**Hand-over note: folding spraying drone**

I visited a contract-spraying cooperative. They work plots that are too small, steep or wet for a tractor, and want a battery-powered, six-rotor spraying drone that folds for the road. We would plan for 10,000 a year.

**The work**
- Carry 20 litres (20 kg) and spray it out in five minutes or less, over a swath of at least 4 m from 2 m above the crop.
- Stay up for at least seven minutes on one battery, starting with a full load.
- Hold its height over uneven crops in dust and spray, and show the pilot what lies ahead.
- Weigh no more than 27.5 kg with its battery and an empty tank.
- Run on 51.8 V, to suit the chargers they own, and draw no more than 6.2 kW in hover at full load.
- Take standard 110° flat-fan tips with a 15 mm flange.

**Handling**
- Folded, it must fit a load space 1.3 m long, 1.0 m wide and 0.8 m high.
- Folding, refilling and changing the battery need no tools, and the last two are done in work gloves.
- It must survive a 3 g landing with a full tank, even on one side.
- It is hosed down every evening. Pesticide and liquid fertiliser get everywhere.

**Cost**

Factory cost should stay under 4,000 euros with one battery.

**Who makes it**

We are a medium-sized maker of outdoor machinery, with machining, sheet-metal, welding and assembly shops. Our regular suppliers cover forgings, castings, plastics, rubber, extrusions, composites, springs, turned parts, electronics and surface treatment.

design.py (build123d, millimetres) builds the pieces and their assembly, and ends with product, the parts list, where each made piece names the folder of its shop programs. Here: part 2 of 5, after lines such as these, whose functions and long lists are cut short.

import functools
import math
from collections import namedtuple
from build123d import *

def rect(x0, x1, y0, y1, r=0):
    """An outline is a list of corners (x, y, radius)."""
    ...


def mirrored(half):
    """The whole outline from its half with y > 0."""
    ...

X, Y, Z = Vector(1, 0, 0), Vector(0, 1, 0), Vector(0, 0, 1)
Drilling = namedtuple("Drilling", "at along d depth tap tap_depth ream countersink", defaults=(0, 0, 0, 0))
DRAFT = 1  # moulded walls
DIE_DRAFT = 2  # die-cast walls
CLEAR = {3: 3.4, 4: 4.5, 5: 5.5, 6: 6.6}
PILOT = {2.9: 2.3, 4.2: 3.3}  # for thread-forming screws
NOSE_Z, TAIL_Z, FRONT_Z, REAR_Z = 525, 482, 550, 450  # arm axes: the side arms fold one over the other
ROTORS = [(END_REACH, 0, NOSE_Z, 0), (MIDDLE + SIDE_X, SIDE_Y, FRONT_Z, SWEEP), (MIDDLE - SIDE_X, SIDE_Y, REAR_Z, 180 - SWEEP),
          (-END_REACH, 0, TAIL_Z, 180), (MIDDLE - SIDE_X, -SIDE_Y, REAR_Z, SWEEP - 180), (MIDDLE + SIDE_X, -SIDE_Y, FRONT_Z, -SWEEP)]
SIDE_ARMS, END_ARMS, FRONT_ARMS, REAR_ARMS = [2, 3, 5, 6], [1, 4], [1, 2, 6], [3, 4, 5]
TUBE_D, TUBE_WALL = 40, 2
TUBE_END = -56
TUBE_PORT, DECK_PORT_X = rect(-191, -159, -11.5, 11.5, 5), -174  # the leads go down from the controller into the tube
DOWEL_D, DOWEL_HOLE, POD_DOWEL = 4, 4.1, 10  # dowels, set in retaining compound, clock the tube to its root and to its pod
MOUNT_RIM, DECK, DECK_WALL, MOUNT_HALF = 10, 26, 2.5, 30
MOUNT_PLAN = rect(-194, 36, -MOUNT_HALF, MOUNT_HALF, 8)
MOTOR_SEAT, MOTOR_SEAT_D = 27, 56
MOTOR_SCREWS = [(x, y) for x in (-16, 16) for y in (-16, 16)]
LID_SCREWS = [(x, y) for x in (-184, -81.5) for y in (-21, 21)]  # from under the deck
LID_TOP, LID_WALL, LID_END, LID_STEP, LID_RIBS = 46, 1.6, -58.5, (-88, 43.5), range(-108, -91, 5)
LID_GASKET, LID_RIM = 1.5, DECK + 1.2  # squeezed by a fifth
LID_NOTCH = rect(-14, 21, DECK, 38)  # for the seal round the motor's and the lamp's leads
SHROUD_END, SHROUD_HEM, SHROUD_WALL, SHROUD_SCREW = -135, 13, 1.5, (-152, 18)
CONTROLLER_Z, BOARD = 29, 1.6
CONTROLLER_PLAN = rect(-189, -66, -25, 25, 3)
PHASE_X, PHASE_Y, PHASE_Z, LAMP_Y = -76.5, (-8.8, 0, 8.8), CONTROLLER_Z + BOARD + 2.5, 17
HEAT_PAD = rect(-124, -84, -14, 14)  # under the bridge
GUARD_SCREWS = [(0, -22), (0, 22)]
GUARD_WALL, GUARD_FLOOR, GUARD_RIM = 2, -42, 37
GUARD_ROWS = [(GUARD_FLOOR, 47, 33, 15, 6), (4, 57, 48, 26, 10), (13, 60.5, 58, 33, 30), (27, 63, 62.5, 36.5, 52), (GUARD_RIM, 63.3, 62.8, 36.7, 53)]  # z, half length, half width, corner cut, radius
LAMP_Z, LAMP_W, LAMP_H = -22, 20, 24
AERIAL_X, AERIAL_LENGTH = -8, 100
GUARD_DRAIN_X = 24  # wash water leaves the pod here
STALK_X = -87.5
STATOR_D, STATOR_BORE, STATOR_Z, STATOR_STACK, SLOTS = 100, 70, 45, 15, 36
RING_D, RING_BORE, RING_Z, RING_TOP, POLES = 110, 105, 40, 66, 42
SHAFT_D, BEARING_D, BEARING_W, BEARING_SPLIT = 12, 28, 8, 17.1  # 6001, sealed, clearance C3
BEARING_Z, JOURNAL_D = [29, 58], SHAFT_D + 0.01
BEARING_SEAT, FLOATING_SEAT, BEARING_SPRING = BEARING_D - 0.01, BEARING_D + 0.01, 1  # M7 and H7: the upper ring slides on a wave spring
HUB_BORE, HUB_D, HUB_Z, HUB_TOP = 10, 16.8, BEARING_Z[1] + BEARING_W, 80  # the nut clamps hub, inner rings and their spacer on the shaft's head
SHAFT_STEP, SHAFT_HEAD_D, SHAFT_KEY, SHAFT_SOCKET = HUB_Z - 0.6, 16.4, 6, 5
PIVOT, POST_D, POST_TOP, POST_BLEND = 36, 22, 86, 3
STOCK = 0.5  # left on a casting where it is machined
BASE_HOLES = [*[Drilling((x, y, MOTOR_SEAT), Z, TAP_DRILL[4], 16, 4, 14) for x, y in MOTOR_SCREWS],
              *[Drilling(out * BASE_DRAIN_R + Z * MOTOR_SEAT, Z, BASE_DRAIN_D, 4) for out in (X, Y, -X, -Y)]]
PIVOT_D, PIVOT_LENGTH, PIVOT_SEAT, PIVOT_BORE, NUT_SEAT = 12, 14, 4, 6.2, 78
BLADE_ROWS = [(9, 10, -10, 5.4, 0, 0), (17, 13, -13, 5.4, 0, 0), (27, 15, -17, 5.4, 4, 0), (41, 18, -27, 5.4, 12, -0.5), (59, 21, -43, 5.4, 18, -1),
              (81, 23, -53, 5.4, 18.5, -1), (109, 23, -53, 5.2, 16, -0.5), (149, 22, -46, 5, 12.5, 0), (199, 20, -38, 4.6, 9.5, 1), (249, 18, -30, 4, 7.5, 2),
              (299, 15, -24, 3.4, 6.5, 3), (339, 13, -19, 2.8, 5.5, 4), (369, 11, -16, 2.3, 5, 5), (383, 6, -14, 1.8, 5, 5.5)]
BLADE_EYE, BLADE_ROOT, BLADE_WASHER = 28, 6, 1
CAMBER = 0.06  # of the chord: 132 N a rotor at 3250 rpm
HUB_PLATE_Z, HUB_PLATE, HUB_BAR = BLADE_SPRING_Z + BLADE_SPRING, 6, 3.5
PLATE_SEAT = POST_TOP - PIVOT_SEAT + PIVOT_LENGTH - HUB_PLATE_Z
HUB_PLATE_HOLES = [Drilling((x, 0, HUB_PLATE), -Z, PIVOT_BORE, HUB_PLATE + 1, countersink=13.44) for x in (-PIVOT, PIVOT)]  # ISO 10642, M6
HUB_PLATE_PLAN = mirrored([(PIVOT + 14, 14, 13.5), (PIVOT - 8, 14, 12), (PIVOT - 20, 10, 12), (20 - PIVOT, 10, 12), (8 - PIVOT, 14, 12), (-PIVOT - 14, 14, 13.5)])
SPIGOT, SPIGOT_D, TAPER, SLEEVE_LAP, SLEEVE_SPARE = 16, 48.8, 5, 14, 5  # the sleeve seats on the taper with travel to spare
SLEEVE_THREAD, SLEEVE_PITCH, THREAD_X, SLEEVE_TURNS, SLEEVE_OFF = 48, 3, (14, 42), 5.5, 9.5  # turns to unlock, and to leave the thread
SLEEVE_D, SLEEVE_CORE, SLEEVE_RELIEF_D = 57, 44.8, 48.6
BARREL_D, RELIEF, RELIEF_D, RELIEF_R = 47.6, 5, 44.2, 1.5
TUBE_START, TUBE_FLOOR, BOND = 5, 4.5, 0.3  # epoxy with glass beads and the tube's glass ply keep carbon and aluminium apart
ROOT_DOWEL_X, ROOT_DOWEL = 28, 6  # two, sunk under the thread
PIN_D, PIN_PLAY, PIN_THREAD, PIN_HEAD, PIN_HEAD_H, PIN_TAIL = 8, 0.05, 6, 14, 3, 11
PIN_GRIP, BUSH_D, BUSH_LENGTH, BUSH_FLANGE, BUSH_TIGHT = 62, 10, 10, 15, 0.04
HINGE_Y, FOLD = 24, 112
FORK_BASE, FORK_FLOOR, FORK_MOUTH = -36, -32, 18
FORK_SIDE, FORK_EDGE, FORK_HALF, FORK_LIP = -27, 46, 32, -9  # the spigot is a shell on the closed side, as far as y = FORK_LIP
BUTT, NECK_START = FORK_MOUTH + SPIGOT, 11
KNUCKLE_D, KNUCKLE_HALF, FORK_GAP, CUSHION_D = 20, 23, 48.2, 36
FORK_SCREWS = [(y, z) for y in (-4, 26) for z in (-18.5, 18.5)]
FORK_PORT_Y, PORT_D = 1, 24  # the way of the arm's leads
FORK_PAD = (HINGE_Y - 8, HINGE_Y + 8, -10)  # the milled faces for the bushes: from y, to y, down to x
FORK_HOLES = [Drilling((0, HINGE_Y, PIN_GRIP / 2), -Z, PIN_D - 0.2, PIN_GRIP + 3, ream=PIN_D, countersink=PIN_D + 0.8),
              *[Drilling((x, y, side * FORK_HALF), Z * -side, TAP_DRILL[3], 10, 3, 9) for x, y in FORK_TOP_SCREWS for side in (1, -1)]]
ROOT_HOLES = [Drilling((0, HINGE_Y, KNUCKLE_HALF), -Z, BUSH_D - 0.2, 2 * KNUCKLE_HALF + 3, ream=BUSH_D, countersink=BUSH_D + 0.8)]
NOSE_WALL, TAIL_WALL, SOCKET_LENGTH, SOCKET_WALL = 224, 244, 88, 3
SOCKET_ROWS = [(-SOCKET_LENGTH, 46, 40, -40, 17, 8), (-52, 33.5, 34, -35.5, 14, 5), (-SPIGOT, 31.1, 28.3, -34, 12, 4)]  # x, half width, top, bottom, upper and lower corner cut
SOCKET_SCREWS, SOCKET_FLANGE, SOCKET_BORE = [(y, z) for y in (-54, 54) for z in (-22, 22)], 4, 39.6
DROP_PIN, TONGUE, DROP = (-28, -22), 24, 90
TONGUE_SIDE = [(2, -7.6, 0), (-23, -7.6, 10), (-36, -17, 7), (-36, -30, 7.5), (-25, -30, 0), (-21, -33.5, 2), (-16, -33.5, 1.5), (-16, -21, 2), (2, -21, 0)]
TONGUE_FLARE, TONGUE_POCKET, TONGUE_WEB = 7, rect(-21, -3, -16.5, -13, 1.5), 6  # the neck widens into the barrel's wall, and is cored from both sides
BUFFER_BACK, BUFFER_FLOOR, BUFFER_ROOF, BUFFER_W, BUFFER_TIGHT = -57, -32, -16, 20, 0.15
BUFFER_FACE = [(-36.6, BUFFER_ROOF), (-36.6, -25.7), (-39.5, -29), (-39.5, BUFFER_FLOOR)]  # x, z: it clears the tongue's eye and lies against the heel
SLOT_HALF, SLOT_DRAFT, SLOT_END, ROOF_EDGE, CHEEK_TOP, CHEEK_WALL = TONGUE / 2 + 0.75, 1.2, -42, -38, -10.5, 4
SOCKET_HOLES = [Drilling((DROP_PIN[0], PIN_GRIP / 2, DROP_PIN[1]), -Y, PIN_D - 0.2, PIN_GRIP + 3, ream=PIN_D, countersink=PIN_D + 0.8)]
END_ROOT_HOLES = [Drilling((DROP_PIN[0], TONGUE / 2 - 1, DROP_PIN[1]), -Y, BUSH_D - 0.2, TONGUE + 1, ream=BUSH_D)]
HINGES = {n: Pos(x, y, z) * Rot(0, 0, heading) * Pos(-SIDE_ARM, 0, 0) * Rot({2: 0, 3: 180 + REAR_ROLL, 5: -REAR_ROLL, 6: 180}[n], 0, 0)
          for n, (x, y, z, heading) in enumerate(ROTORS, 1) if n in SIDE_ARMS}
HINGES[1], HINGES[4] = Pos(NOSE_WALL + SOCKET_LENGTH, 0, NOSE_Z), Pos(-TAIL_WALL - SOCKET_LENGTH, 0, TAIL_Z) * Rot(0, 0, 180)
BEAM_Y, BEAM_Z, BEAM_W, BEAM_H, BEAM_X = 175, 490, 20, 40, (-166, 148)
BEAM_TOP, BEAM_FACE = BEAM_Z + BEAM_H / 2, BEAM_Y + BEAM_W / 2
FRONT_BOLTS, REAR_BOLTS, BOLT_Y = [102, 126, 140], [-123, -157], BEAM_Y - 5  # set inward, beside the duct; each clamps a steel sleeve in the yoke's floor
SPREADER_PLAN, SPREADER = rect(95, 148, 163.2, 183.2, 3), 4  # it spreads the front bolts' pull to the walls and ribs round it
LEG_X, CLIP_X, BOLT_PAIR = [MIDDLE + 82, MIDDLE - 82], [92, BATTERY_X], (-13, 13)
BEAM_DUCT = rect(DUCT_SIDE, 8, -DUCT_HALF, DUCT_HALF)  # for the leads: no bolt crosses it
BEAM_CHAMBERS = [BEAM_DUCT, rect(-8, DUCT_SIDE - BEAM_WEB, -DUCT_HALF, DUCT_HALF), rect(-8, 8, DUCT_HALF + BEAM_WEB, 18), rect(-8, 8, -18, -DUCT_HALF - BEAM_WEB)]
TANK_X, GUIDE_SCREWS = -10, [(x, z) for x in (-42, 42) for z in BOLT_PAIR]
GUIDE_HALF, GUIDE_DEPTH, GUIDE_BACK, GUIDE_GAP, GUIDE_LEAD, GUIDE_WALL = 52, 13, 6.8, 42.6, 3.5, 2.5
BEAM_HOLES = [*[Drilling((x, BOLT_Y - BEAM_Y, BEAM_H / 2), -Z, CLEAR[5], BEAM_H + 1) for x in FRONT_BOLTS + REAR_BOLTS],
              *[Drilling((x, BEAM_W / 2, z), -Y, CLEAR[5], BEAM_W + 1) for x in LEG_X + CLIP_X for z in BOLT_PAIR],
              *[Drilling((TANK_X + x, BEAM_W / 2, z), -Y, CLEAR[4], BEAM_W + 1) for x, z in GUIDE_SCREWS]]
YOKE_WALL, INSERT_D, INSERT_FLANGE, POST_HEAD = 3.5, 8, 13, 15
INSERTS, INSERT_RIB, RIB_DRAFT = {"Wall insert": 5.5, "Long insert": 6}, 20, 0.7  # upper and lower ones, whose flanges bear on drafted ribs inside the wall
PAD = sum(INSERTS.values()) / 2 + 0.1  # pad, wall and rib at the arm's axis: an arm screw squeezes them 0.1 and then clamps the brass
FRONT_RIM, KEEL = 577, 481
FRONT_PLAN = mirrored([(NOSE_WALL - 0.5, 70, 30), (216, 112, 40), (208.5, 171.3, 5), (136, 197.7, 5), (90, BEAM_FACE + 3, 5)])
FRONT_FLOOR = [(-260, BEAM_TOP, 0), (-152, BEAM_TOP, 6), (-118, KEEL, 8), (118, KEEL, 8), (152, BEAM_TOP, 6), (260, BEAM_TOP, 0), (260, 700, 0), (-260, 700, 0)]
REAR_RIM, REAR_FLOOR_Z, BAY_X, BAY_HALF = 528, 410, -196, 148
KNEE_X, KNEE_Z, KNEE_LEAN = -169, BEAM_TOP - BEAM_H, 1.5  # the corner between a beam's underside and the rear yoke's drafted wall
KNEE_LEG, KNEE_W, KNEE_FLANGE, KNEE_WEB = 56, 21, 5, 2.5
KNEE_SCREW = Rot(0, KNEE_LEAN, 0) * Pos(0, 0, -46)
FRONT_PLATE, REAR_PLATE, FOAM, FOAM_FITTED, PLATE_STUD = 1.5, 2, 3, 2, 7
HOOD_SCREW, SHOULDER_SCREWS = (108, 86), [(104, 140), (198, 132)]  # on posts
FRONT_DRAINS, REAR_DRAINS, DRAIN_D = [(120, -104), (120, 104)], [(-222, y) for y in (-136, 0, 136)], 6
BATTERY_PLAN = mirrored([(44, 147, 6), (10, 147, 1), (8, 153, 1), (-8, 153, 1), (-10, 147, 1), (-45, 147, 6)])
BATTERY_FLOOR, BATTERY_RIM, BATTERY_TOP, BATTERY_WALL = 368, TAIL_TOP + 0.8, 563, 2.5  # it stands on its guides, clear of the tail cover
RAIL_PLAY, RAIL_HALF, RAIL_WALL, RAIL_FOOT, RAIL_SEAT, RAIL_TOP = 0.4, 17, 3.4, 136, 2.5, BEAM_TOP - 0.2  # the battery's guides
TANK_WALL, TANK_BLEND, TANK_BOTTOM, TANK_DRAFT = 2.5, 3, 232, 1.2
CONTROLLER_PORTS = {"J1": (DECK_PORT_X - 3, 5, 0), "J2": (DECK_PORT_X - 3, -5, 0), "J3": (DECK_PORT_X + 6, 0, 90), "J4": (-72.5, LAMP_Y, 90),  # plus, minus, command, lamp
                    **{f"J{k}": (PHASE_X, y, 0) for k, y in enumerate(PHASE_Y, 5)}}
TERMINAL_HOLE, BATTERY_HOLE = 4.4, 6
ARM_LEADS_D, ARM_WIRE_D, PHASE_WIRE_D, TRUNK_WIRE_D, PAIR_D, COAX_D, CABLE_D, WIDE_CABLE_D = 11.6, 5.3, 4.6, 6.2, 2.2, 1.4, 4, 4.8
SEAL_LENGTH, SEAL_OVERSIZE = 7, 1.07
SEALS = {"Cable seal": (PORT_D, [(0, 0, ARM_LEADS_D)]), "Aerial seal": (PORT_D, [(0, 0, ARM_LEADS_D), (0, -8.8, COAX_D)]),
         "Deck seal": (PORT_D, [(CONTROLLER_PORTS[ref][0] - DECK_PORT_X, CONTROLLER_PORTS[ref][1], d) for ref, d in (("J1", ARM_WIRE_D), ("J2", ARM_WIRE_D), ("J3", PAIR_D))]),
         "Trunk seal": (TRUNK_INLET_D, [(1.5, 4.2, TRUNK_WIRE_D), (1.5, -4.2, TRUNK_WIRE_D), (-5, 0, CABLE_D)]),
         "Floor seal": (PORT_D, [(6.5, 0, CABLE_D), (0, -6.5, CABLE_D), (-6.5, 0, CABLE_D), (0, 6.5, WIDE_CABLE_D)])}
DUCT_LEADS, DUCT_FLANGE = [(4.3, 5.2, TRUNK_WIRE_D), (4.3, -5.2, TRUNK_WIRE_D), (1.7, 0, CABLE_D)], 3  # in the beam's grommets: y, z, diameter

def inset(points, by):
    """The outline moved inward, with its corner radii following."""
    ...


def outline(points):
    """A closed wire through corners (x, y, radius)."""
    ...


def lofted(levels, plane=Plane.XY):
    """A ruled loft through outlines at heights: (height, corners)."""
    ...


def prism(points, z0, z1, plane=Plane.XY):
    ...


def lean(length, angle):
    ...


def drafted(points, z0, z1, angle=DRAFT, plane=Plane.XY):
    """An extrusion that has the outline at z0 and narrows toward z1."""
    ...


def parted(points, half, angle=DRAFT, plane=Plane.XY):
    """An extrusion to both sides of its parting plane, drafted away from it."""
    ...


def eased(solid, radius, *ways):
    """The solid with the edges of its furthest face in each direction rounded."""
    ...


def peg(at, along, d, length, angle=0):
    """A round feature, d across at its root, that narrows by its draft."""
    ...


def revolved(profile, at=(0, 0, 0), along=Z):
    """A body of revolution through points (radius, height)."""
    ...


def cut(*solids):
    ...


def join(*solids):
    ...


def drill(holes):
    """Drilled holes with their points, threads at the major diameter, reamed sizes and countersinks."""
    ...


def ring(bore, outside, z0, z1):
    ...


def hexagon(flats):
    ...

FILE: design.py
def make_phase_seal():
    """It fills the lid's notch round the motor's and the lamp's leads; its flange lies inside the wall, on x = 0"""
    (y0, *_), _, (y1, top, _), _ = LID_NOTCH
    with BuildPart() as part:
        add(drafted(rect(y0 - 0.8, y1 + 0.8, LID_RIM, top + 1.3), 0, 2.6, DRAFT, Plane.YZ))
        join(drafted(rect(y0 - 1.2, y1 + 1.2, LID_RIM, top + 1.8), 0, -2, DRAFT, Plane.YZ))
        cut(*[peg((-2, y, PHASE_Z), X, PHASE_WIRE_D, 5) for y in PHASE_Y], peg((-2, LAMP_Y, PHASE_Z - 1), X, PAIR_D, 5))
    return part.part


def shroud_body(wall):
    side = lambda z: inset(rect(MOUNT_PLAN[0][0], SHROUD_END + 30, -MOUNT_HALF, MOUNT_HALF, 8), lean(z - MOUNT_RIM, 1.5) + wall - SHROUD_WALL)
    top = inset(rect(MOUNT_PLAN[0][0] + 4, SHROUD_END + 25, 3.6 - MOUNT_HALF, MOUNT_HALF - 3.6, 4), 0.4 * wall)
    hem, knee = SHROUD_HEM - 0.1 * wall, LID_TOP - 3.5 - 0.4 * wall
    return lofted([(hem, side(hem)), (knee, side(knee)), (LID_TOP + 0.3 + SHROUD_WALL - wall, top)])


def shroud_openings():
    """Its open end, and the arch over the tube."""
    return drafted(rect(SHROUD_END, 0, -50, 50), SHROUD_HEM - 1, LID_TOP + 5, -DRAFT), peg((SHROUD_END, 0, 0), -X, TUBE_D + 1, 100)


def shroud_holes():
    return [Drilling((SHROUD_SCREW[0], side * (MOUNT_HALF + SHROUD_WALL), SHROUD_SCREW[1]), Y * -side, CLEAR[3], 3) for side in (1, -1)]


def shroud_moulding():
    """It keeps the wash hose off the slot in the tube."""
    with BuildPart() as part:
        add(shroud_body(0))
        cut(shroud_body(SHROUD_WALL), *shroud_openings())
    return part.part


def make_controller_shroud():
    with BuildPart() as part:
        add(shroud_moulding())
        drill(shroud_holes())
    return part.part


def board(plan, screws, leads=(), thick=BOARD):
    with BuildPart() as part:
        add(prism(plan, 0, thick))
        cut(*[peg((x, y, 0), Z, 3.2, thick) for x, y in screws], *[peg((x, y, 0), Z, d, thick) for x, y, d in leads])
    return part.part


def make_controller_board():
    return board(CONTROLLER_PLAN, LID_SCREWS, [(*CONTROLLER_PORTS[f"J{k}"][:2], TERMINAL_HOLE) for k in (1, 2, 5, 6, 7)])


def make_heat_pad():
    with BuildPart() as part:
        add(prism(HEAT_PAD, DECK - 0.4, CONTROLLER_Z + 0.1))
    return part.part


def guard_body(wall):
    levels = []
    for z, a, b, c, r in GUARD_ROWS:
        plan = mirrored([(a, b - c, r), (a - c, b, r), (c - a, b, r), (-a, b - c, r)])
        levels.append((z + (wall if z == GUARD_FLOOR else 0.1 * wall), inset(plan, wall)))
    return lofted(levels)


def guard_well(x, y, wall):
    """The screw's well, open to the underside; with a wall, the post around it."""
    return revolved([(0, GUARD_FLOOR + 0.5 * wall - 0.1), (4.6 + wall, GUARD_FLOOR + 0.5 * wall - 0.1), (3.5 + wall, MOUNT_RIM - GUARD_WALL + wall), (0, MOUNT_RIM - GUARD_WALL + wall)], (x, y, 0))


def lamp_window(play=0):
    return prism(inset(rect(-LAMP_W / 2, LAMP_W / 2, LAMP_Z - LAMP_H / 2, LAMP_Z + LAMP_H / 2, 3), play), 44, 120, Plane.YZ)


def guard_notch():
    side = [(MOUNT_HALF + 2.5, GUARD_RIM + 1, 0), (MOUNT_HALF + 1, MOUNT_RIM - 2, 1), (22, 2, 2), (21, -9, 5), (9, -21.5, 5)]
    return prism([*side, *[(-y, z, r) for y, z, r in reversed(side)]], -70, -40, Plane.YZ)


def make_pod_guard():
    with BuildPart() as part:
        add(eased(guard_body(0), 4, -Z))
        cut(eased(guard_body(GUARD_WALL), 2, -Z))
        cut(guard_notch())
        for x, y in GUARD_SCREWS:
            join(guard_well(x, y, GUARD_WALL))
            cut(guard_well(x, y, 0), peg((x, y, 0), Z, CLEAR[3], 12))
        cut(lamp_window(), peg((AERIAL_X, 0, GUARD_FLOOR), Z, 6, GUARD_WALL), peg((GUARD_DRAIN_X, 0, GUARD_FLOOR), Z, DRAIN_D, GUARD_WALL))
    return part.part


def make_arm_lamp():
    (z0, x0, *_), (z1, x1, *_) = GUARD_ROWS[:2]
    low, high = LAMP_Z - LAMP_H / 2, LAMP_Z + LAMP_H / 2
    skin = lambda z, out: (x0 + (x1 - x0) * (z - z0) / (z1 - z0) + out, z, 0)
    with BuildPart() as part:
        add(prism([(45, low, 0), skin(low, 1), skin(high, 1), (45, high, 0)], -LAMP_W, LAMP_W, Plane.XZ))
        add(lamp_window(), mode=Mode.INTERSECT)
        join(prism([skin(low - 1.5, 0), skin(low - 1, 1.8), skin(high + 1, 1.8), skin(high + 1.5, 0)], -LAMP_W / 2 - 1.5, LAMP_W / 2 + 1.5, Plane.XZ))
    return part.part


def make_grommet():
    """Round the lamp's wires in the deck"""
    low = DECK - DECK_WALL
    with BuildPart() as part:
        add(revolved([(1.1, low - 1.5), (4.5, low - 1.5), (5.5, low), (4, low), (4, DECK), (4.7, DECK), (3.6, DECK + 1.5), (1.1, DECK + 1.5)]))
    return part.part


def make_aerial():
    """Its M6 x 0.75 stud stands on z = 0."""
    with BuildPart() as part:
        add(revolved([(0, -AERIAL_LENGTH), (3, -AERIAL_LENGTH), (4, 2 - AERIAL_LENGTH), (4.5, -14), (6, -10), (6, 0), (3, 0), (3, 6), (0, 6)]))
    return part.part


# ======== Motor
def base_casting():
    """Bearing tube and stator seat on a common floor"""
    seat, top, bore = STATOR_BORE / 2, BEARING_Z[1] + BEARING_W, BEARING_D / 2
    low, floor, waist, ledge = MOTOR_SEAT - STOCK, MOTOR_SEAT + 2.5, STATOR_Z - 1, BEARING_Z[1] - BEARING_SPRING
    with BuildPart() as part:
        add(revolved([(bore - 0.4, low), (seat - 1.5, low), (seat + 2, waist), (seat + 1.9, STATOR_Z + STOCK), (seat + 0.7, STATOR_Z + STOCK), (seat + 0.3, STATOR_Z + STATOR_STACK),
                      (seat - 1.7, STATOR_Z + STATOR_STACK), (seat - 2.3, waist), (seat - 3.4, floor + 1), (seat - 4.4, floor), (bore + 4, floor), (bore + 3, floor + 1), (bore + 2.2, top),
                      (bore - 0.4, top), (bore - 0.8, ledge + STOCK), (bore - 2, ledge + STOCK), (bore - 2.5, waist),
                      (bore - 1.7, BEARING_Z[0] + BEARING_W - STOCK), (bore - 0.9, BEARING_Z[0] + BEARING_W - STOCK)]))
        for angle in range(45, 360, 90):
            join(Rot(0, 0, angle) * drafted(rect(bore + 1, seat - 2, -1.5, 1.5), floor - 1, floor + 8, 3))
        join(*[peg((x, y, floor - 1), Z, 9, 10.5, 3) for x, y in MOTOR_SCREWS])
    return part.part


def make_motor_base():
    top, bore, seat = BEARING_Z[1] + BEARING_W, BEARING_SEAT / 2, STATOR_BORE / 2
    ledge, upper = BEARING_Z[1] - BEARING_SPRING, FLOATING_SEAT / 2
    with BuildPart() as part:
        add(base_casting())
        cut(revolved([(0, 20), (40, 20), (40, MOTOR_SEAT), (bore + 0.4, MOTOR_SEAT), (bore, MOTOR_SEAT + 0.4), (bore, BEARING_Z[0] + BEARING_W), (0, BEARING_Z[0] + BEARING_W)]))
        cut(revolved([(0, ledge), (upper, ledge), (upper, top - 0.4), (upper + 0.5, top + 0.1), (0, top + 0.1)]))
        cut(revolved([(seat, STATOR_Z), (40, STATOR_Z), (40, STATOR_Z + STATOR_STACK + 0.1), (seat - 0.5, STATOR_Z + STATOR_STACK + 0.1), (seat, STATOR_Z + STATOR_STACK - 0.4)]))
        drill(BASE_HOLES)
    return part.part


def make_stator():
    """Laminations with a coil on each tooth."""
    with BuildPart() as part:
        with BuildSketch(Plane.XY.offset(STATOR_Z)):
            Circle(STATOR_D / 2)
            Circle(STATOR_BORE / 2 + 0.02, mode=Mode.SUBTRACT)
            with PolarLocations(STATOR_D / 2 - 5, SLOTS, 180 / SLOTS):
                Rectangle(12, 1.2, mode=Mode.SUBTRACT)
        extrude(amount=STATOR_STACK)
        with BuildSketch(Plane.XY.offset(STATOR_Z - 4)):
            with PolarLocations(STATOR_D / 2 - 6.5, SLOTS):
                Rectangle(9, 5.2)
        extrude(amount=STATOR_STACK + 8)
    return part.part


def make_magnet_ring():
    with BuildPart() as part:
        add(ring(RING_BORE, RING_D, RING_Z, RING_TOP))
        with BuildSketch(Plane.XY.offset(STATOR_Z - 0.5)):
            with PolarLocations(STATOR_D / 2 + 1.8, POLES):
                Rectangle(2.6, 6.2)
        extrude(amount=STATOR_STACK + 1)
    return part.part


def bell_room():
    """What lies under the middle of the lid's wall."""
    rim = RING_D / 2
    return revolved([(0, RING_TOP), (rim - 2, RING_TOP), (rim - 2, RING_TOP + 4.5), (rim - 5, RING_TOP + 6), (11, HUB_TOP - 1), (6, HUB_TOP - 1), (5, HUB_TOP), (0, HUB_TOP)])


def nut_pocket(x):
    """The core under a post: a hexagon that holds the blade bolt's nut."""
    return Pos(x, 0) * drafted(hexagon(10.05), NUT_SEAT, RING_TOP, -1.5)


def bell_casting():
    """The rotor's lid: six feet stand in the magnet ring and leave cooling slots between them; two posts, blended in and ribbed to the hub, carry the blades."""
    rim, under, hub = RING_D / 2, RING_TOP + 3, HUB_D / 2
    foot = revolved([(RING_BORE / 2 - 2.6, RING_TOP - 4), (RING_BORE / 2 + 0.3, RING_TOP - 4), (RING_BORE / 2 + STOCK, RING_TOP - STOCK), (rim - 0.5, RING_TOP - STOCK), (rim - 0.3, under + 1.9), (RING_BORE / 2 - 3.2, under + 1.9)])
    with BuildPart() as part:
        add(revolved([(HUB_BORE / 2 - 0.4, HUB_Z - STOCK), (hub, HUB_Z - STOCK), (hub + 0.5, HUB_TOP - 4), (hub + 2, HUB_TOP - 2.5), (rim - 6, under + 1.8), (rim - 4, under), (rim, under),
                      (rim - 0.2, under + 2.2), (rim - 4, under + 4), (12, HUB_TOP), (HUB_BORE / 2 - 0.9, HUB_TOP)]).rotate(Axis.Z, 90))
        for x in (-PIVOT, PIVOT):
            join(peg((x, 0, under + 1), Z, POST_D + 1, POST_TOP - under - 1, 1.5) - bell_room())
            fillet(part.edges(Select.NEW), POST_BLEND)
        for angle in range(0, 360, 60):
            half = 1.3 if angle % 180 else 2.2
            join(foot & Rot(0, 0, angle) * drafted(rect(40, 60, -7, 7), under + 2, RING_TOP - 5, 4))
            join(Rot(0, 0, angle) * drafted(rect(hub - 1, rim - 3.5, -half, half), HUB_TOP, under + 0.5, 2.5) & bell_room())
        for x in (-PIVOT, PIVOT):
            join(peg((x, 0, under), Z, 16.5, HUB_TOP - under, -3) & bell_room())
            cut(nut_pocket(x), peg((x, 0, POST_TOP), -Z, PIVOT_D - 1.4, PIVOT_SEAT - STOCK, 3))
    return part.part


def make_motor_bell():
    spigot = RING_BORE / 2 - 0.02
    with BuildPart() as part:
        add(bell_casting())
        cut(revolved([(spigot - 0.5, RING_TOP - 4.1), (60, RING_TOP - 4.1), (60, RING_TOP), (spigot, RING_TOP), (spigot, RING_TOP - 3.6)]))
        cut(peg((0, 0, HUB_Z), -Z, 20, 2), peg((0, 0, HUB_Z), Z, HUB_BORE, 20))
        for x in (-PIVOT, PIVOT):
            cut(peg((x, 0, POST_TOP), -Z, PIVOT_D, PIVOT_SEAT), peg((x, 0, POST_TOP), -Z, PIVOT_BORE, POST_TOP - NUT_SEAT))
    return part.part


def make_motor_shaft():
    """Its head takes the thrust from under the lower bearing; a key in its socket holds it against the nut"""
    r, seat, head, rim = JOURNAL_D / 2, HUB_BORE / 2 - 0.015, BEARING_Z[0], SHAFT_HEAD_D / 2
    with BuildPart() as part:
        add(revolved([(0, head - 3), (rim, head - 3), (rim, head), (r, head), (r, SHAFT_STEP - 0.4), (r - 0.4, SHAFT_STEP), (seat, SHAFT_STEP), (seat, HUB_TOP - 3.4), (seat - 0.4, HUB_TOP - 3),
                      (4, HUB_TOP - 3), (4, HUB_TOP + 10), (0, HUB_TOP + 10)]))
        with BuildSketch(Plane.XY.offset(head - 3)):
            RegularPolygon(SHAFT_KEY / 2, 6, major_radius=False)
        extrude(amount=SHAFT_SOCKET, mode=Mode.SUBTRACT)
    return part.part


def make_bearing_ring(face, split):
    with BuildPart() as part:
        add(revolved([(face / 2, 0), (split / 2, 0), (split / 2, 2), (split / 2 - 1, BEARING_W / 2), (split / 2, BEARING_W - 2), (split / 2, BEARING_W), (face / 2, BEARING_W)]))
    return part.part


def make_shaft_nut():
    """DIN 6927, M8."""
    with BuildPart() as part:
        with BuildSketch():
            RegularPolygon(6.5, 6, major_radius=False)
        extrude(amount=8)
        join(peg((0, 0, 8), Z, 12.4, 1.4, 40), revolved([(0, 0), (8.95, 0), (8.95, 1.2), (6.4, 2.3), (0, 2.3)]))
        cut(peg((0, 0, 0), Z, 8, 10))
    return part.part


# ======== Propeller
def blade_line(row, side, hand):
    """Points across the blade on its upper (1) or lower (-1) face, or on its mean line (0)."""
    x, lead, trail, thick, pitch, rise = row
    foil = min(pitch / 12, 1) if x < 50 else 1  # the flat root turns into an aerofoil
    points = []
    for t in (0, 0.04, 0.14, 0.32, 0.55, 0.8, 1):
        y, land = lead + (trail - lead) * t, 0.8 * foil + 0.8 * thick * (1 - foil)
        full = foil * 2.6 * math.sqrt(t) * (1 - t) + (1 - foil) * 4 * t * (1 - t)
        mean = rise + y * math.tan(math.radians(pitch)) + foil * 4 * CAMBER * (lead - trail) * t * (1 - t)
        points.append(Vector(x, hand * y, mean + side * (land + (thick - land) * full) / 2))
    return points


def blade_spline(points):
    return Edge.make_spline(points, parameters=[0, 0.1, 0.22, 0.39, 0.6, 0.82, 1])


def make_blade(hand):
    """hand 1 turns anticlockwise seen from above; -1 is its mirror image."""
    sections = []
    for row in BLADE_ROWS:
        upper, lower = blade_line(row, 1, hand), blade_line(row, -1, hand)
        sections.append(Wire([blade_spline(upper), Edge.make_line(upper[-1], lower[-1]), blade_spline(lower), Edge.make_line(lower[0], upper[0])]))
    half, r, bore = BLADE_ROOT / 2, BLADE_EYE / 2, PIVOT_D / 2 + 0.1
    with BuildPart() as part:
        add(Solid.make_loft(sections))
        join(Rot(0, 0, 180) * revolved([(bore, -half), (r - 0.05, -half), (r, 0), (r - 0.05, half), (bore, half)]))
    return part.part


def hub_plate_casting():
    with BuildPart() as part:
        add(drafted(HUB_PLATE_PLAN, HUB_PLATE, HUB_PLATE - HUB_BAR, 3))
        join(*[peg((x, 0, HUB_PLATE - HUB_BAR), -Z, BLADE_EYE - 1, HUB_PLATE - HUB_BAR, 3) for x in (-PIVOT, PIVOT)])
    return part.part


def make_hub_plate():
    with BuildPart() as part:
        add(hub_plate_casting())
        cut(*[peg((x, 0, 0), Z, PIVOT_D, PLATE_SEAT) for x in (-PIVOT, PIVOT)])
        drill(HUB_PLATE_HOLES)
    return part.part


def make_shoulder_pin(grip):
    """A low-headed pin with a hexagon socket and an M6 end; the head bears on z = 0."""
    r, thread = (PIN_D - PIN_PLAY) / 2, PIN_THREAD / 2
    with BuildPart() as part:
        add(revolved([(0, -grip - PIN_TAIL), (thread, -grip - PIN_TAIL), (thread, -grip), (r - 0.3, -grip), (r, 0.3 - grip), (r, 0), (PIN_HEAD / 2, 0),
                      (PIN_HEAD / 2, PIN_HEAD_H - 1), (PIN_HEAD / 2 - 1.5, PIN_HEAD_H), (0, PIN_HEAD_H)]))
        with BuildSketch(Plane.XY.offset(PIN_HEAD_H)):
            RegularPolygon(2, 6, major_radius=False)
        extrude(amount=-3, mode=Mode.SUBTRACT)
    return part.part


# ======== Arm lock
def spigot(butt):
    return peg((butt, 0, 0), -X, SPIGOT_D, SPIGOT + 1, -TAPER)


def barrel(butt, start):
    """An arm root's round part, with stock for the sleeve's thread."""
    neck, r, crest = THREAD_X[0] - RELIEF, BARREL_D / 2, SLEEVE_THREAD / 2 + 0.4
    return revolved([(0, start - butt), (r, start - butt), (r, neck + 1), (crest, neck + 3), (crest, THREAD_X[1]), (0, THREAD_X[1])], (butt, 0, 0), X)


def barrel_core(butt, start, d):
    """The slide that forms the tube's seat, and the way for the leads, d across."""
    floor, end = TUBE_FLOOR + STOCK, THREAD_X[1]
    return revolved([(0, start - butt), (d / 2, start - butt), (d / 2 + 1, floor), (TUBE_D / 2 - 1.2, floor), (TUBE_D / 2 - 0.3, end), (30, end), (30, end + 40), (0, end + 40)], (butt, 0, 0), X)


def turn_barrel(butt):
    (start, end), r, bore = THREAD_X, SLEEVE_THREAD / 2, (TUBE_D + BOND) / 2
    cut(Solid.revolve(Face(outline(rect(butt + start - RELIEF, butt + start, RELIEF_D / 2, 30, RELIEF_R))), 360, Axis.X),
        revolved([(r, start - 1), (30, start - 1), (30, end + 0.1), (r - 1.6, end + 0.1), (r, end - 1.5)], (butt, 0, 0), X),
        revolved([(0, TUBE_FLOOR), (bore, TUBE_FLOOR), (bore, end - 0.5), (bore + 0.6, end + 0.1), (0, end + 0.1)], (butt, 0, 0), X))


def dowel_holes(butt):
    return [Drilling((butt + ROOT_DOWEL_X, side * SLEEVE_THREAD / 2, 0), Y * -side, DOWEL_HOLE, 6) for side in (1, -1)]


def sleeve_moulding():
    (start, end), r, seat, floor = THREAD_X, SLEEVE_D / 2, SPIGOT_D / 2 + 0.02, THREAD_X[1] + SLEEVE_SPARE
    with BuildPart() as part:
        add(revolved([(seat + lean(SLEEVE_LAP, TAPER) + 0.5, -SLEEVE_LAP), (r, -SLEEVE_LAP), (r - 1.4, end - 10), (r - 2.1, end - 8), (r - 2.25, floor), (r - 4, floor + 2.5), (TUBE_D / 2 + 0.5, floor + 2.5),
                      (TUBE_D / 2 + 0.6, floor), (SLEEVE_CORE / 2 - 0.55, floor), (SLEEVE_CORE / 2 - 0.2, start), (SLEEVE_THREAD / 2 + 0.25, start), (seat, 0),
                      (seat + lean(SLEEVE_LAP - 0.5, TAPER), 0.5 - SLEEVE_LAP)], along=X))
        for angle in (0, 180):
            join(*[Rot(angle, 0, 0) * drafted(rect(y - 1.8, y + 1.8, r - 2.3, r + 3, 1), -SLEEVE_LAP, end - 11, 0.7, Plane.YZ) for y in (-3, 3)])
    return part.part


def make_lock_sleeve():
    """Screwed along the arm's root, it wedges on the spigot and keeps the arm from folding."""
    floor = THREAD_X[1] + SLEEVE_SPARE
    with BuildPart() as part:
        add(sleeve_moulding())
        cut(peg((floor, 0, 0), -X, SLEEVE_THREAD, floor), peg((floor, 0, 0), -X, SLEEVE_RELIEF_D, RELIEF))
    return part.part


def make_bush(length):
    """The flange lies on z = 0."""
    r, bore = (BUSH_D + BUSH_TIGHT) / 2, PIN_D / 2 + 0.01
    with BuildPart() as part:
        add(revolved([(bore, 1 - length), (r - 0.3, 1 - length), (r, 1.5 - length), (r, 0), (BUSH_FLANGE / 2, 0), (BUSH_FLANGE / 2, 1), (bore, 1)]))
    return part.part


def make_arm_tube(start, roll=0):
    """In the pod's frame, from x = -start; roll is the lean of its hinge."""
    across = Y.rotate(Axis.X, roll)
    with BuildPart() as part:
        with BuildSketch(Plane.YZ.offset(-start)):
            Circle(TUBE_D / 2)
            Circle(TUBE_D / 2 - TUBE_WALL, mode=Mode.SUBTRACT)
        extrude(amount=start + TUBE_END)
        cut(prism(TUBE_PORT, 5, TUBE_D), peg((STALK_X, 0, 0), Z, DOWEL_HOLE, TUBE_D))
        cut(peg(X * (ROOT_DOWEL_X - TUBE_START - start) - across * TUBE_D, across, DOWEL_HOLE, 2 * TUBE_D))
    return part.part


def make_seal(name):
    """Its axis is z, its middle the origin."""
    (bore, holes), half = SEALS[name], SEAL_LENGTH / 2
    side = [(SEAL_OVERSIZE * bore / 2 - 0.06, half - 1.2), (bore / 2 - 0.3, half), (0, half)]
    with BuildPart() as part:
        add(revolved([(SEAL_OVERSIZE * bore / 2, 0), *side, *[(r, -z) for r, z in reversed(side)]]))
        cut(*[peg((x, y, -half), Z, d, SEAL_LENGTH) for x, y, d in holes])
    return part.part


# ======== Side hinge
def pin_seat(at, along):
    """The flat that a slide leaves for a pin's head or washer."""
    return peg(Vector(at) + along * PIN_GRIP / 2, along, PIN_HEAD + 1, 10, -3)


def fork_casting():
    outside = mirrored([(FORK_EDGE + 5, FORK_HALF, 0), (FORK_LIP - 1, FORK_HALF, 6), (FORK_SIDE, 10, 12)])
    inside = mirrored([(FORK_EDGE + 8, 24.6, 0), (FORK_LIP, 24.6, 3), (FORK_LIP, 17.5, 2), (FORK_SIDE + 8, 7.5, 10)])
    plan = [(FORK_BASE - 1, FORK_SIDE - 2, 0), (FORK_MOUTH, FORK_SIDE - 2, 0), (FORK_MOUTH, 29, 0), (9, 37, 6), (-16, FORK_EDGE - 1, 8), (FORK_BASE - 1, FORK_EDGE, 0)]
    with BuildPart() as part:
        add(drafted(outside, FORK_BASE, FORK_MOUTH + 1, 1, Plane.YZ))
        add(prism(plan, -40, 40), mode=Mode.INTERSECT)
        join(spigot(BUTT) & drafted(rect(-40, FORK_LIP - 1.2, -40, 40), FORK_MOUTH - 2, BUTT + 1, 1.5, Plane.YZ))
        cut(drafted(inside, FORK_FLOOR, BUTT + 1, -1, Plane.YZ))
        for side in (1, -1):
            join(drafted(rect(*FORK_PAD[:2], *sorted((side * 23.1, side * 28))), FORK_FLOOR - 1, 9, 1, Plane.YZ))
            cut(pin_seat((0, HINGE_Y, 0), Z * side))
        cut(peg((FORK_BASE, FORK_PORT_Y, 0), X, PORT_D, 4.1, -10), *[peg((FORK_BASE, y, z), X, CLEAR[5], 4.1, -4) for y, z in FORK_SCREWS])
    return part.part


def make_hinge_fork():
    with BuildPart() as part:
        add(fork_casting())
        cut(prism(rect(FORK_PAD[2], FORK_MOUTH, FORK_PAD[0] - 1, FORK_PAD[1] + 1), -FORK_GAP / 2, FORK_GAP / 2))
        drill(FORK_HOLES)
    return part.part


def root_core():
    return barrel_core(BUTT, NECK_START - 0.5, 33)


def root_casting():
    """The barrel is cut away where the fork's spigot lies in it; its shoulder there is the open stop. It bears the rest of the spigot's taper, so that the sleeve wedges the two together."""
    flat, r, web = FORK_LIP - 0.2, KNUCKLE_D / 2, FORK_MOUTH - 0.2
    bracket = [(NECK_START + 0.3, 2, 1), (web, 2, 1), (web, HINGE_Y + 0.3, 1), (3, HINGE_Y + 0.3, 0), (3, HINGE_Y - 8.8, 0), (NECK_START + 0.3, HINGE_Y - 8.8, 2)]
    with BuildPart() as part:
        add(barrel(BUTT, NECK_START - 1))
        join(peg((BUTT - 1, 0, 0), -X, SPIGOT_D + 2 * lean(1, TAPER), SLEEVE_LAP, -TAPER))
        add(parted([(NECK_START, flat, 2), (BUTT, flat, 1.4), (BUTT, -40, 0), (100, -40, 0), (100, 40, 0), (NECK_START, 40, 0)], 30), mode=Mode.INTERSECT)
        join(parted(bracket, KNUCKLE_HALF - 0.5), revolved([(0, -KNUCKLE_HALF), (r - 0.5, -KNUCKLE_HALF), (r, 0), (r - 0.5, KNUCKLE_HALF), (0, KNUCKLE_HALF)], (0, HINGE_Y, 0)))
        cut(revolved([(0, -KNUCKLE_HALF), (4.6, -KNUCKLE_HALF), (3.9, 0), (4.6, KNUCKLE_HALF), (0, KNUCKLE_HALF)], (0, HINGE_Y, 0)), root_core())
    return part.part


def make_arm_root():
    with BuildPart() as part:
        add(root_casting())
        turn_barrel(BUTT)
        drill(ROOT_HOLES + dowel_holes(BUTT))
    return part.part


def make_knuckle_cushion():
    """It closes the fork against fingers, and the leads bend round it when the arm folds. Origin on the pin."""
    r, bore, half = CUSHION_D / 2, KNUCKLE_D / 2 - 0.25, KNUCKLE_HALF - 1
    with BuildPart() as part:
        add(revolved([(bore + 0.1, -half), (r - 2, -half), (r - 0.5, 1.5 - half), (r, 0), (r - 0.5, half - 1.5), (r - 2, half), (bore + 0.1, half), (bore, 0)]))
        add(parted([(-30, -30, 0), (0, -30, 0), (0, 0.4, 0), (30, 0.4, 0), (30, 30, 0), (-30, 30, 0)], 30, 0.5), mode=Mode.INTERSECT)
    return part.part


# ======== End hinge
def socket_body(wall):
    levels = []
    for k, (x, half, top, low, upper, lower) in enumerate(SOCKET_ROWS):
        side = [(half - lower, low, 4), (half, low + lower, 4), (half, top - upper, 5), (half - upper, top, 5)]
        levels.append((x + wall * (-0.1, 0, -1)[k], inset([*side, *[(-y, z, r) for y, z, r in reversed(side)]], wall)))
    return lofted(levels, Plane.YZ)


def socket_cheeks(skin=0):
    """The block on the socket's floor that the tongue's slot parts into two cheeks and a hood over the buffer."""
    half = SLOT_HALF + CHEEK_WALL
    return drafted(inset(rect(-half, half, -50, CHEEK_TOP, 3), skin), 0.5, BUFFER_BACK - CHEEK_WALL + skin, 1.5, Plane.YZ)


def tongue_slot():
    """Open below for the tongue's swing, it ends in the buffer's pocket."""
    rise = lean(BUFFER_BACK - ROOF_EDGE, SLOT_DRAFT)
    side = [(1, 0, 0), (ROOF_EDGE, 0, 0), (ROOF_EDGE, BUFFER_ROOF, 0), (BUFFER_BACK, BUFFER_ROOF - rise, 1), (BUFFER_BACK, BUFFER_FLOOR + rise, 1), (SLOT_END, BUFFER_FLOOR, 0), (SLOT_END, -45, 0), (1, -45, 0)]
    plan = [(1, SLOT_HALF + TONGUE_FLARE + 1, 0), (-TONGUE_FLARE, SLOT_HALF, 0), (BUFFER_BACK - 1, SLOT_HALF - lean(BUFFER_BACK - 1 + TONGUE_FLARE, SLOT_DRAFT), 0)]
    return prism(side, -TONGUE, TONGUE, Plane.XZ) & prism(mirrored(plan), -45, TONGUE_SIDE[0][1] + 1)


def socket_casting():
    with BuildPart() as part:
        add(socket_body(0))
        join(drafted(rect(-62, 62, -30, 30, 7), -SOCKET_LENGTH, SOCKET_FLANGE - SOCKET_LENGTH, 3, Plane.YZ), spigot(0))
        cut(*[room - socket_cheeks() for room in (socket_body(SOCKET_WALL), peg((0, 0, 0), -X, SOCKET_BORE, SPIGOT + SOCKET_WALL + 0.5, -2))], tongue_slot())
        cut(*[peg((-SOCKET_LENGTH, y, z), X, CLEAR[5], SOCKET_FLANGE, -4) for y, z in SOCKET_SCREWS])
        cut(*[pin_seat((DROP_PIN[0], 0, DROP_PIN[1]), along) for along in (Y, -Y)])
    return part.part


def make_end_socket():
    with BuildPart() as part:
        add(socket_casting())
        drill(SOCKET_HOLES)
    return part.part


def buffer_side():
    """Roof and floor of its pocket pinch it; its back is bonded, and chamfered to go in."""
    (x0, top), *face, (x1, low) = BUFFER_FACE
    rise = lean(BUFFER_BACK - ROOF_EDGE, SLOT_DRAFT)
    back = [(BUFFER_BACK + 1.5, low + rise - BUFFER_TIGHT), (BUFFER_BACK, low + 1.5), (BUFFER_BACK, top - 1.5), (BUFFER_BACK + 1.5, top - rise + BUFFER_TIGHT)]
    return [(x0, top + BUFFER_TIGHT), *face, (x1, low - BUFFER_TIGHT), *back]

def make_drop_buffer():
    """Polyurethane of 60 Shore D: it catches an arm that slips from the hand, and has room to bulge at its sides"""
    with BuildPart() as part:
        with BuildSketch(Plane.XZ):
            Polygon(*buffer_side(), align=None)
        extrude(amount=BUFFER_W / 2, both=True)
    return part.part


def end_root_core():
    """The way for the leads lies over the tongue and passes their plug."""
    return barrel_core(0, TUBE_FLOOR - STOCK, 32) + peg((-0.5, 0, 5), X, PORT_D, TUBE_FLOOR + 2, -5)


def tongue_pocket(side):
    with BuildPart() as part:
        add(drafted(TONGUE_POCKET, side * TONGUE_WEB / 2, side * TONGUE, -3, Plane.XZ))
        fillet(part.faces().sort_by(Axis.Y)[-1 if side > 0 else 0].edges(), 1)
    return part.part


def end_root_casting():
    half = TONGUE / 2 - 1
    flare = prism(mirrored([(2, half + TONGUE_FLARE + 2, 0), (-TONGUE_FLARE, half, 10), (-2 * TONGUE_FLARE, half, 0)]), -30, 0) & parted(TONGUE_SIDE, 2 * half, DIE_DRAFT, Plane.XZ)
    with BuildPart() as part:
        add(barrel(0, -2 * TONGUE_FLARE))
        add(parted(rect(0, 60, -40, 40), 30, 1, Plane.XZ) + flare, mode=Mode.INTERSECT)
        join(parted(TONGUE_SIDE, half, DIE_DRAFT, Plane.XZ))
        cut(end_root_core(), revolved([(0, -half), (4.6, -half), (4.1, 0), (4.6, half), (0, half)], (DROP_PIN[0], 0, DROP_PIN[1]), Y))
        cut(tongue_pocket(1), tongue_pocket(-1))
    return part.part


def make_end_root():
    with BuildPart() as part:
        add(end_root_casting())
        turn_barrel(0)
        drill(END_ROOT_HOLES + dowel_holes(0))
    return part.part


# ======== Centre frame
def make_side_beam():
    with BuildPart() as part:
        with BuildSketch(Plane.YZ.offset(BEAM_X[0])):
            RectangleRounded(BEAM_W, BEAM_H, 1)
            add([Face(outline(chamber)) for chamber in BEAM_CHAMBERS], mode=Mode.SUBTRACT)
        extrude(amount=BEAM_X[1] - BEAM_X[0])
        drill(BEAM_HOLES)
    return part.part


def make_beam_grommet():
    """It grips the leads and seals the duct; its flange lies on the beam's end at x = 0"""
    with BuildPart() as part:
        add(drafted([(y, z, 1.5) for y, z, _ in inset(BEAM_DUCT, -2.5)], 0, DUCT_FLANGE, DRAFT, Plane.YZ))
        join(drafted(inset(BEAM_DUCT, -0.2), 0, -5, DRAFT, Plane.YZ))
        cut(*[peg((-5, y, z), X, d, 5 + DUCT_FLANGE) for y, z, d in DUCT_LEADS])
    return part.part


def knee_mouth():
    """The plane of its open side."""
    return Plane((KNEE_LEG, 0, -KNEE_FLANGE), Y, X - Z)


def knee_body(part_way):
    """The corner between beam and yoke, taken in by so much of the flanges and webs."""
    reach = 2 * KNEE_LEG
    corner = inset([(0, 0, 0), (reach, 0, 0), (-lean(reach, KNEE_LEAN), -reach, 0)], part_way * KNEE_FLANGE)
    half = KNEE_W / 2 - part_way * KNEE_WEB
    return prism([(*corner[0][:2], 3), *corner[1:]], -KNEE_W, KNEE_W, Plane.XZ) & drafted(rect(-half, half, -150, 150), part_way, -60, 1, knee_mouth())


def knee_casting():
    """It ties the beam's underside to the foot of the rear yoke; origin in the corner between them"""
    with BuildPart() as part:
        add(knee_body(0))
        add(prism(rect(-10, KNEE_LEG, -KNEE_LEG, 10), -KNEE_W, KNEE_W, Plane.XZ), mode=Mode.INTERSECT)
        cut(knee_body(1))
    return part.part


def knee_holes():
    return [*[Drilling((x - KNEE_X, 0, 0), -Z, CLEAR[5], KNEE_FLANGE + 1) for x in REAR_BOLTS], Drilling(KNEE_SCREW.position, Plane(KNEE_SCREW).x_dir, CLEAR[5], KNEE_FLANGE + 1)]


def make_knee():
    with BuildPart() as part:
        add(knee_casting())
        drill(knee_holes())
    return part.part


def guide_body(wall):
    """Its top follows the underside of the tank's shoulder; y runs inward from the beam."""
    top, gap = BEAM_H / 2, GUIDE_GAP / 2
    side = [(-GUIDE_HALF, -top, 3), (GUIDE_HALF, -top, 3), *[(x, top + lean(x, TANK_DRAFT), 3 * (x != 0)) for x in (GUIDE_HALF, 0, -GUIDE_HALF)]]
    half = [(gap, GUIDE_BACK, 0), (gap + 0.3, GUIDE_DEPTH, 0), (70, GUIDE_DEPTH, 0), (70, 40, 0)]
    way = inset([*half, *[(-x, y, r) for x, y, r in reversed(half)]], -wall)
    mouth = top - 1.5 * GUIDE_LEAD - 0.3 * wall
    return drafted(inset(side, wall), 0.1 * wall, -GUIDE_DEPTH - 1, 0.6, Plane.XZ) - lofted([(-top - 1, way), (mouth, way), (mouth + 2 * GUIDE_LEAD, inset(way, -GUIDE_LEAD))])


def make_tank_guide():
    """The full tank sits on it, and its flared channel takes the tank's rail"""
    with BuildPart() as part:
        add(guide_body(0))
        cut(guide_body(GUIDE_WALL))
        for x, z in GUIDE_SCREWS:
            join(drafted(rect(x - 4.4, x + 4.4, *sorted((0.66 * z, 1.8 * z)), 4), 0, -GUIDE_DEPTH, -DRAFT, Plane.XZ) & guide_body(1))
            cut(peg((x, 0, z), Y, PILOT[4.2] + 0.1, GUIDE_DEPTH, 0.6))
        join(*[drafted(rect(x - 0.8, x + 0.8, -BEAM_H, BEAM_H), 0, -GUIDE_DEPTH, -DRAFT, Plane.XZ) & guide_body(1) for x in (-31, -10, 10, 31)])
    return part.part


def battery_guide_skin():
    """The battery's side with the guide's wall on it."""
    return drafted(inset(BATTERY_PLAN, -RAIL_PLAY - RAIL_WALL), BATTERY_RIM, BATTERY_FLOOR - 10)


def battery_guide_blank():
    return drafted(rect(-RAIL_HALF, RAIL_HALF, BATTERY_FLOOR - 5, RAIL_TOP, 2), BEAM_W - BEAM_FACE, -RAIL_FOOT, 0.6, Plane.XZ)


def battery_guide_relief():
    """Below the beam only the channel is left."""
    return drafted(rect(-30, 30, 300, KNEE_Z + 0.5), BEAM_W - BEAM_FACE, -RAIL_FOOT, 0.6, Plane.XZ) - battery_guide_skin()


def battery_guide_pockets():
    pockets = [rect(-4.5, 4.5, BEAM_Z - 5.5, BEAM_Z + 5.5, 1), *[rect(x - 3.5, x + 3.5, BEAM_Z - 16.5, BEAM_Z + 16.5, 1) for x in (-10.5, 10.5)]]
    return [drafted(pocket, BEAM_W - BEAM_FACE, -RAIL_FOOT, DRAFT, Plane.XZ) - battery_guide_skin() for pocket in pockets]


def make_battery_guide():
    """A channel that tapers as the battery's rail does, with a foot for the battery to stand on; x from the battery's middle"""
    way = lambda z, out: (z, inset(BATTERY_PLAN, lean(BATTERY_RIM - z, DRAFT) - RAIL_PLAY - out))
    back, heel = BEAM_FACE - BEAM_W, max(y for _, y, _ in way(BATTERY_FLOOR, -RAIL_PLAY)[1])
    foot = [(RAIL_FOOT - 1, BATTERY_FLOOR - lean(heel + 1 - RAIL_FOOT, 0.6), 0), (back, BATTERY_FLOOR + lean(back - heel, 0.6), 0)]
    with BuildPart() as part:
        add(battery_guide_blank())
        cut(battery_guide_relief(), *battery_guide_pockets())
        cut(lofted([way(BATTERY_FLOOR - 1, 0), way(RAIL_TOP - 3.5, 0), way(RAIL_TOP + 0.1, 1.6)]) & prism([*foot, (back, 600, 0), (RAIL_FOOT - 1, 600, 0)], -30, 30, Plane.YZ))
        for z in BOLT_PAIR:  # the clip's bolts hold it; their nuts lie in it
            cut(peg((0, back, BEAM_Z + z), -Y, CLEAR[5], RAIL_SEAT), Pos(0, 0, BEAM_Z + z) * drafted(hexagon(8.1), RAIL_SEAT - back, -BAY_HALF, -0.6, Plane.XZ))
    return part.part


def arm_face(n):
    """Where arm n is bolted on: the place of that face, its screws and the way of its leads."""
    return (HINGES[n] * Pos(FORK_BASE, 0, 0), FORK_SCREWS, FORK_PORT_Y) if n in SIDE_ARMS else (HINGES[n] * Pos(-SOCKET_LENGTH, 0, 0), SOCKET_SCREWS, 0)


def pad_outline(n):
    if n in SIDE_ARMS:
        return rect(FORK_SIDE + 4, FORK_EDGE - (3 if n in FRONT_ARMS else 8), -25.5, 25.5, 5)
    low, top = (KEEL - NOSE_Z, FRONT_RIM - NOSE_Z) if n == 1 else (REAR_FLOOR_Z - TAIL_Z, REAR_RIM - TAIL_Z)
    return rect(-62, 62, low + 4, top - 3, 7)


def arm_holes(arms):
    """For the leads and the inserts; one jig sets the arms of a yoke true to each other."""
    faces = [(Plane(place), screws, port) for place, screws, port in map(arm_face, arms)]
    return [Drilling(face.from_local_coords((0, y, z)), -face.x_dir, d, PAD + 0.8) for face, screws, port in faces for y, z, d in [(port, 0, PORT_D), *[(y, z, INSERT_D) for y, z in screws]]]


def arm_pads(arms, rim, within):
    """Upright pads for the forks and sockets, and inside the wall a rib under each pair of inserts."""
    for n in arms:
        place, screws, _ = arm_face(n)
        join(place * drafted(pad_outline(n), 0, -3, -25, Plane.YZ))
        for y in sorted({y for y, _ in screws}):
            at = (place * Pos(0, y, 0)).position
            rib = drafted(rect(lean(rim - at.Z, RIB_DRAFT) - PAD, 0, -INSERT_RIB / 2, INSERT_RIB / 2, 1), rim, REAR_FLOOR_Z, -RIB_DRAFT)
            join(Pos(at.X, at.Y) * Rot(0, 0, ROTORS[n - 1][3]) * rib & within)


def post_room(x, y, low, top, wall=0):
    """A tall screw boss stands on a box-section tower, which is cored from below."""
    half = 2.75 + wall
    section = mirrored([(half, half / 2, 0), (half / 2, half, 0), (-half / 2, half, 0), (-half, half / 2, 0)])
    return Pos(x, y) * drafted(section, top - POST_HEAD + wall, low - 1, -0.6)


def tall_posts(spots, low, top, screw, within):
    add([post_room(x, y, low, top, 2.2) & within for x, y in spots])
    add([peg((x, y, top), -Z, 2.2 * screw, POST_HEAD - 1, -DRAFT) for x, y in spots])
    add([room for x, y in spots for room in (post_room(x, y, low, top), peg((x, y, top), -Z, PILOT[screw], POST_HEAD - 2.5))], mode=Mode.SUBTRACT)


def plate_studs(spots, rim):
    add([peg((x, y, rim), Z, PLATE_STUD, FOAM_FITTED, DRAFT) for x, y in spots])
    add([peg((x, y, rim + FOAM_FITTED), -Z, PILOT[4.2], POST_HEAD - 2.5) for x, y in spots], mode=Mode.SUBTRACT)


def plate_posts(posts, low, top, within):
    web = drafted(rect(0, 12, -4.2, 4.2), top, low, -0.5)
    add([Pos(x, side * y) * Rot(0, 0, side * heading) * web & within for (x, y), headings in posts.items() for heading in headings for side in (1, -1)])
    tall_posts(both_sides(posts), low, top, 4.2, within)


def cover_ears(at, heading, rim, top):
    """A pair of ears for a cover's screws; heading points from the left one to the wall."""
    for side in (1, -1):
        place = Pos(at[0], side * at[1]) * Rot(0, 0, side * heading)
        join(place * drafted(rect(-3.3, 7.6, -3.3, 3.3, 3), rim, min(rim - 5, top - 8)))
        if top > rim:
            join(place * peg((0, 0, rim), Z, 6.4, top - rim, DRAFT))
        cut(place * peg((0, 0, top), -Z, PILOT[2.9], 8))


def bosses(spots, floor, top):
    add([peg((x, y, top), -Z, 6.4, top - floor + 1, -DRAFT) for x, y in spots])
    add([peg((x, y, top), -Z, PILOT[2.9], min(top - floor, 10)) for x, y in spots], mode=Mode.SUBTRACT)


def floor_holes(bolts, drains, floor):
    """For the sleeves of the beams' bolts, and for the drain valves."""
    cut(*[peg((x, y, BEAM_TOP), Z, INSERT_D, YOKE_WALL) for x in bolts for y in (BOLT_Y, -BOLT_Y)], *[peg((x, y, floor), Z, DRAIN_D, YOKE_WALL) for x, y in drains])


def make_spreader():
    with BuildPart() as part:
        add(prism(SPREADER_PLAN, 0, SPREADER))
        cut(*[peg((x, BOLT_Y, 0), Z, CLEAR[5], SPREADER) for x in FRONT_BOLTS])
    return part.part


def front_tub(wall):
    return drafted(inset(FRONT_PLAN, wall), FRONT_RIM + 0.02 * wall, KEEL - 5, 0.6) & prism(inset(FRONT_FLOOR, wall), 0, 300, Plane.YZ)


def both_sides(spots):
    return [(x, side * y) for x, y in spots for side in (1, -1)]


def front_posts():
    return both_sides([HOOD_SCREW, *SHOULDER_SCREWS])
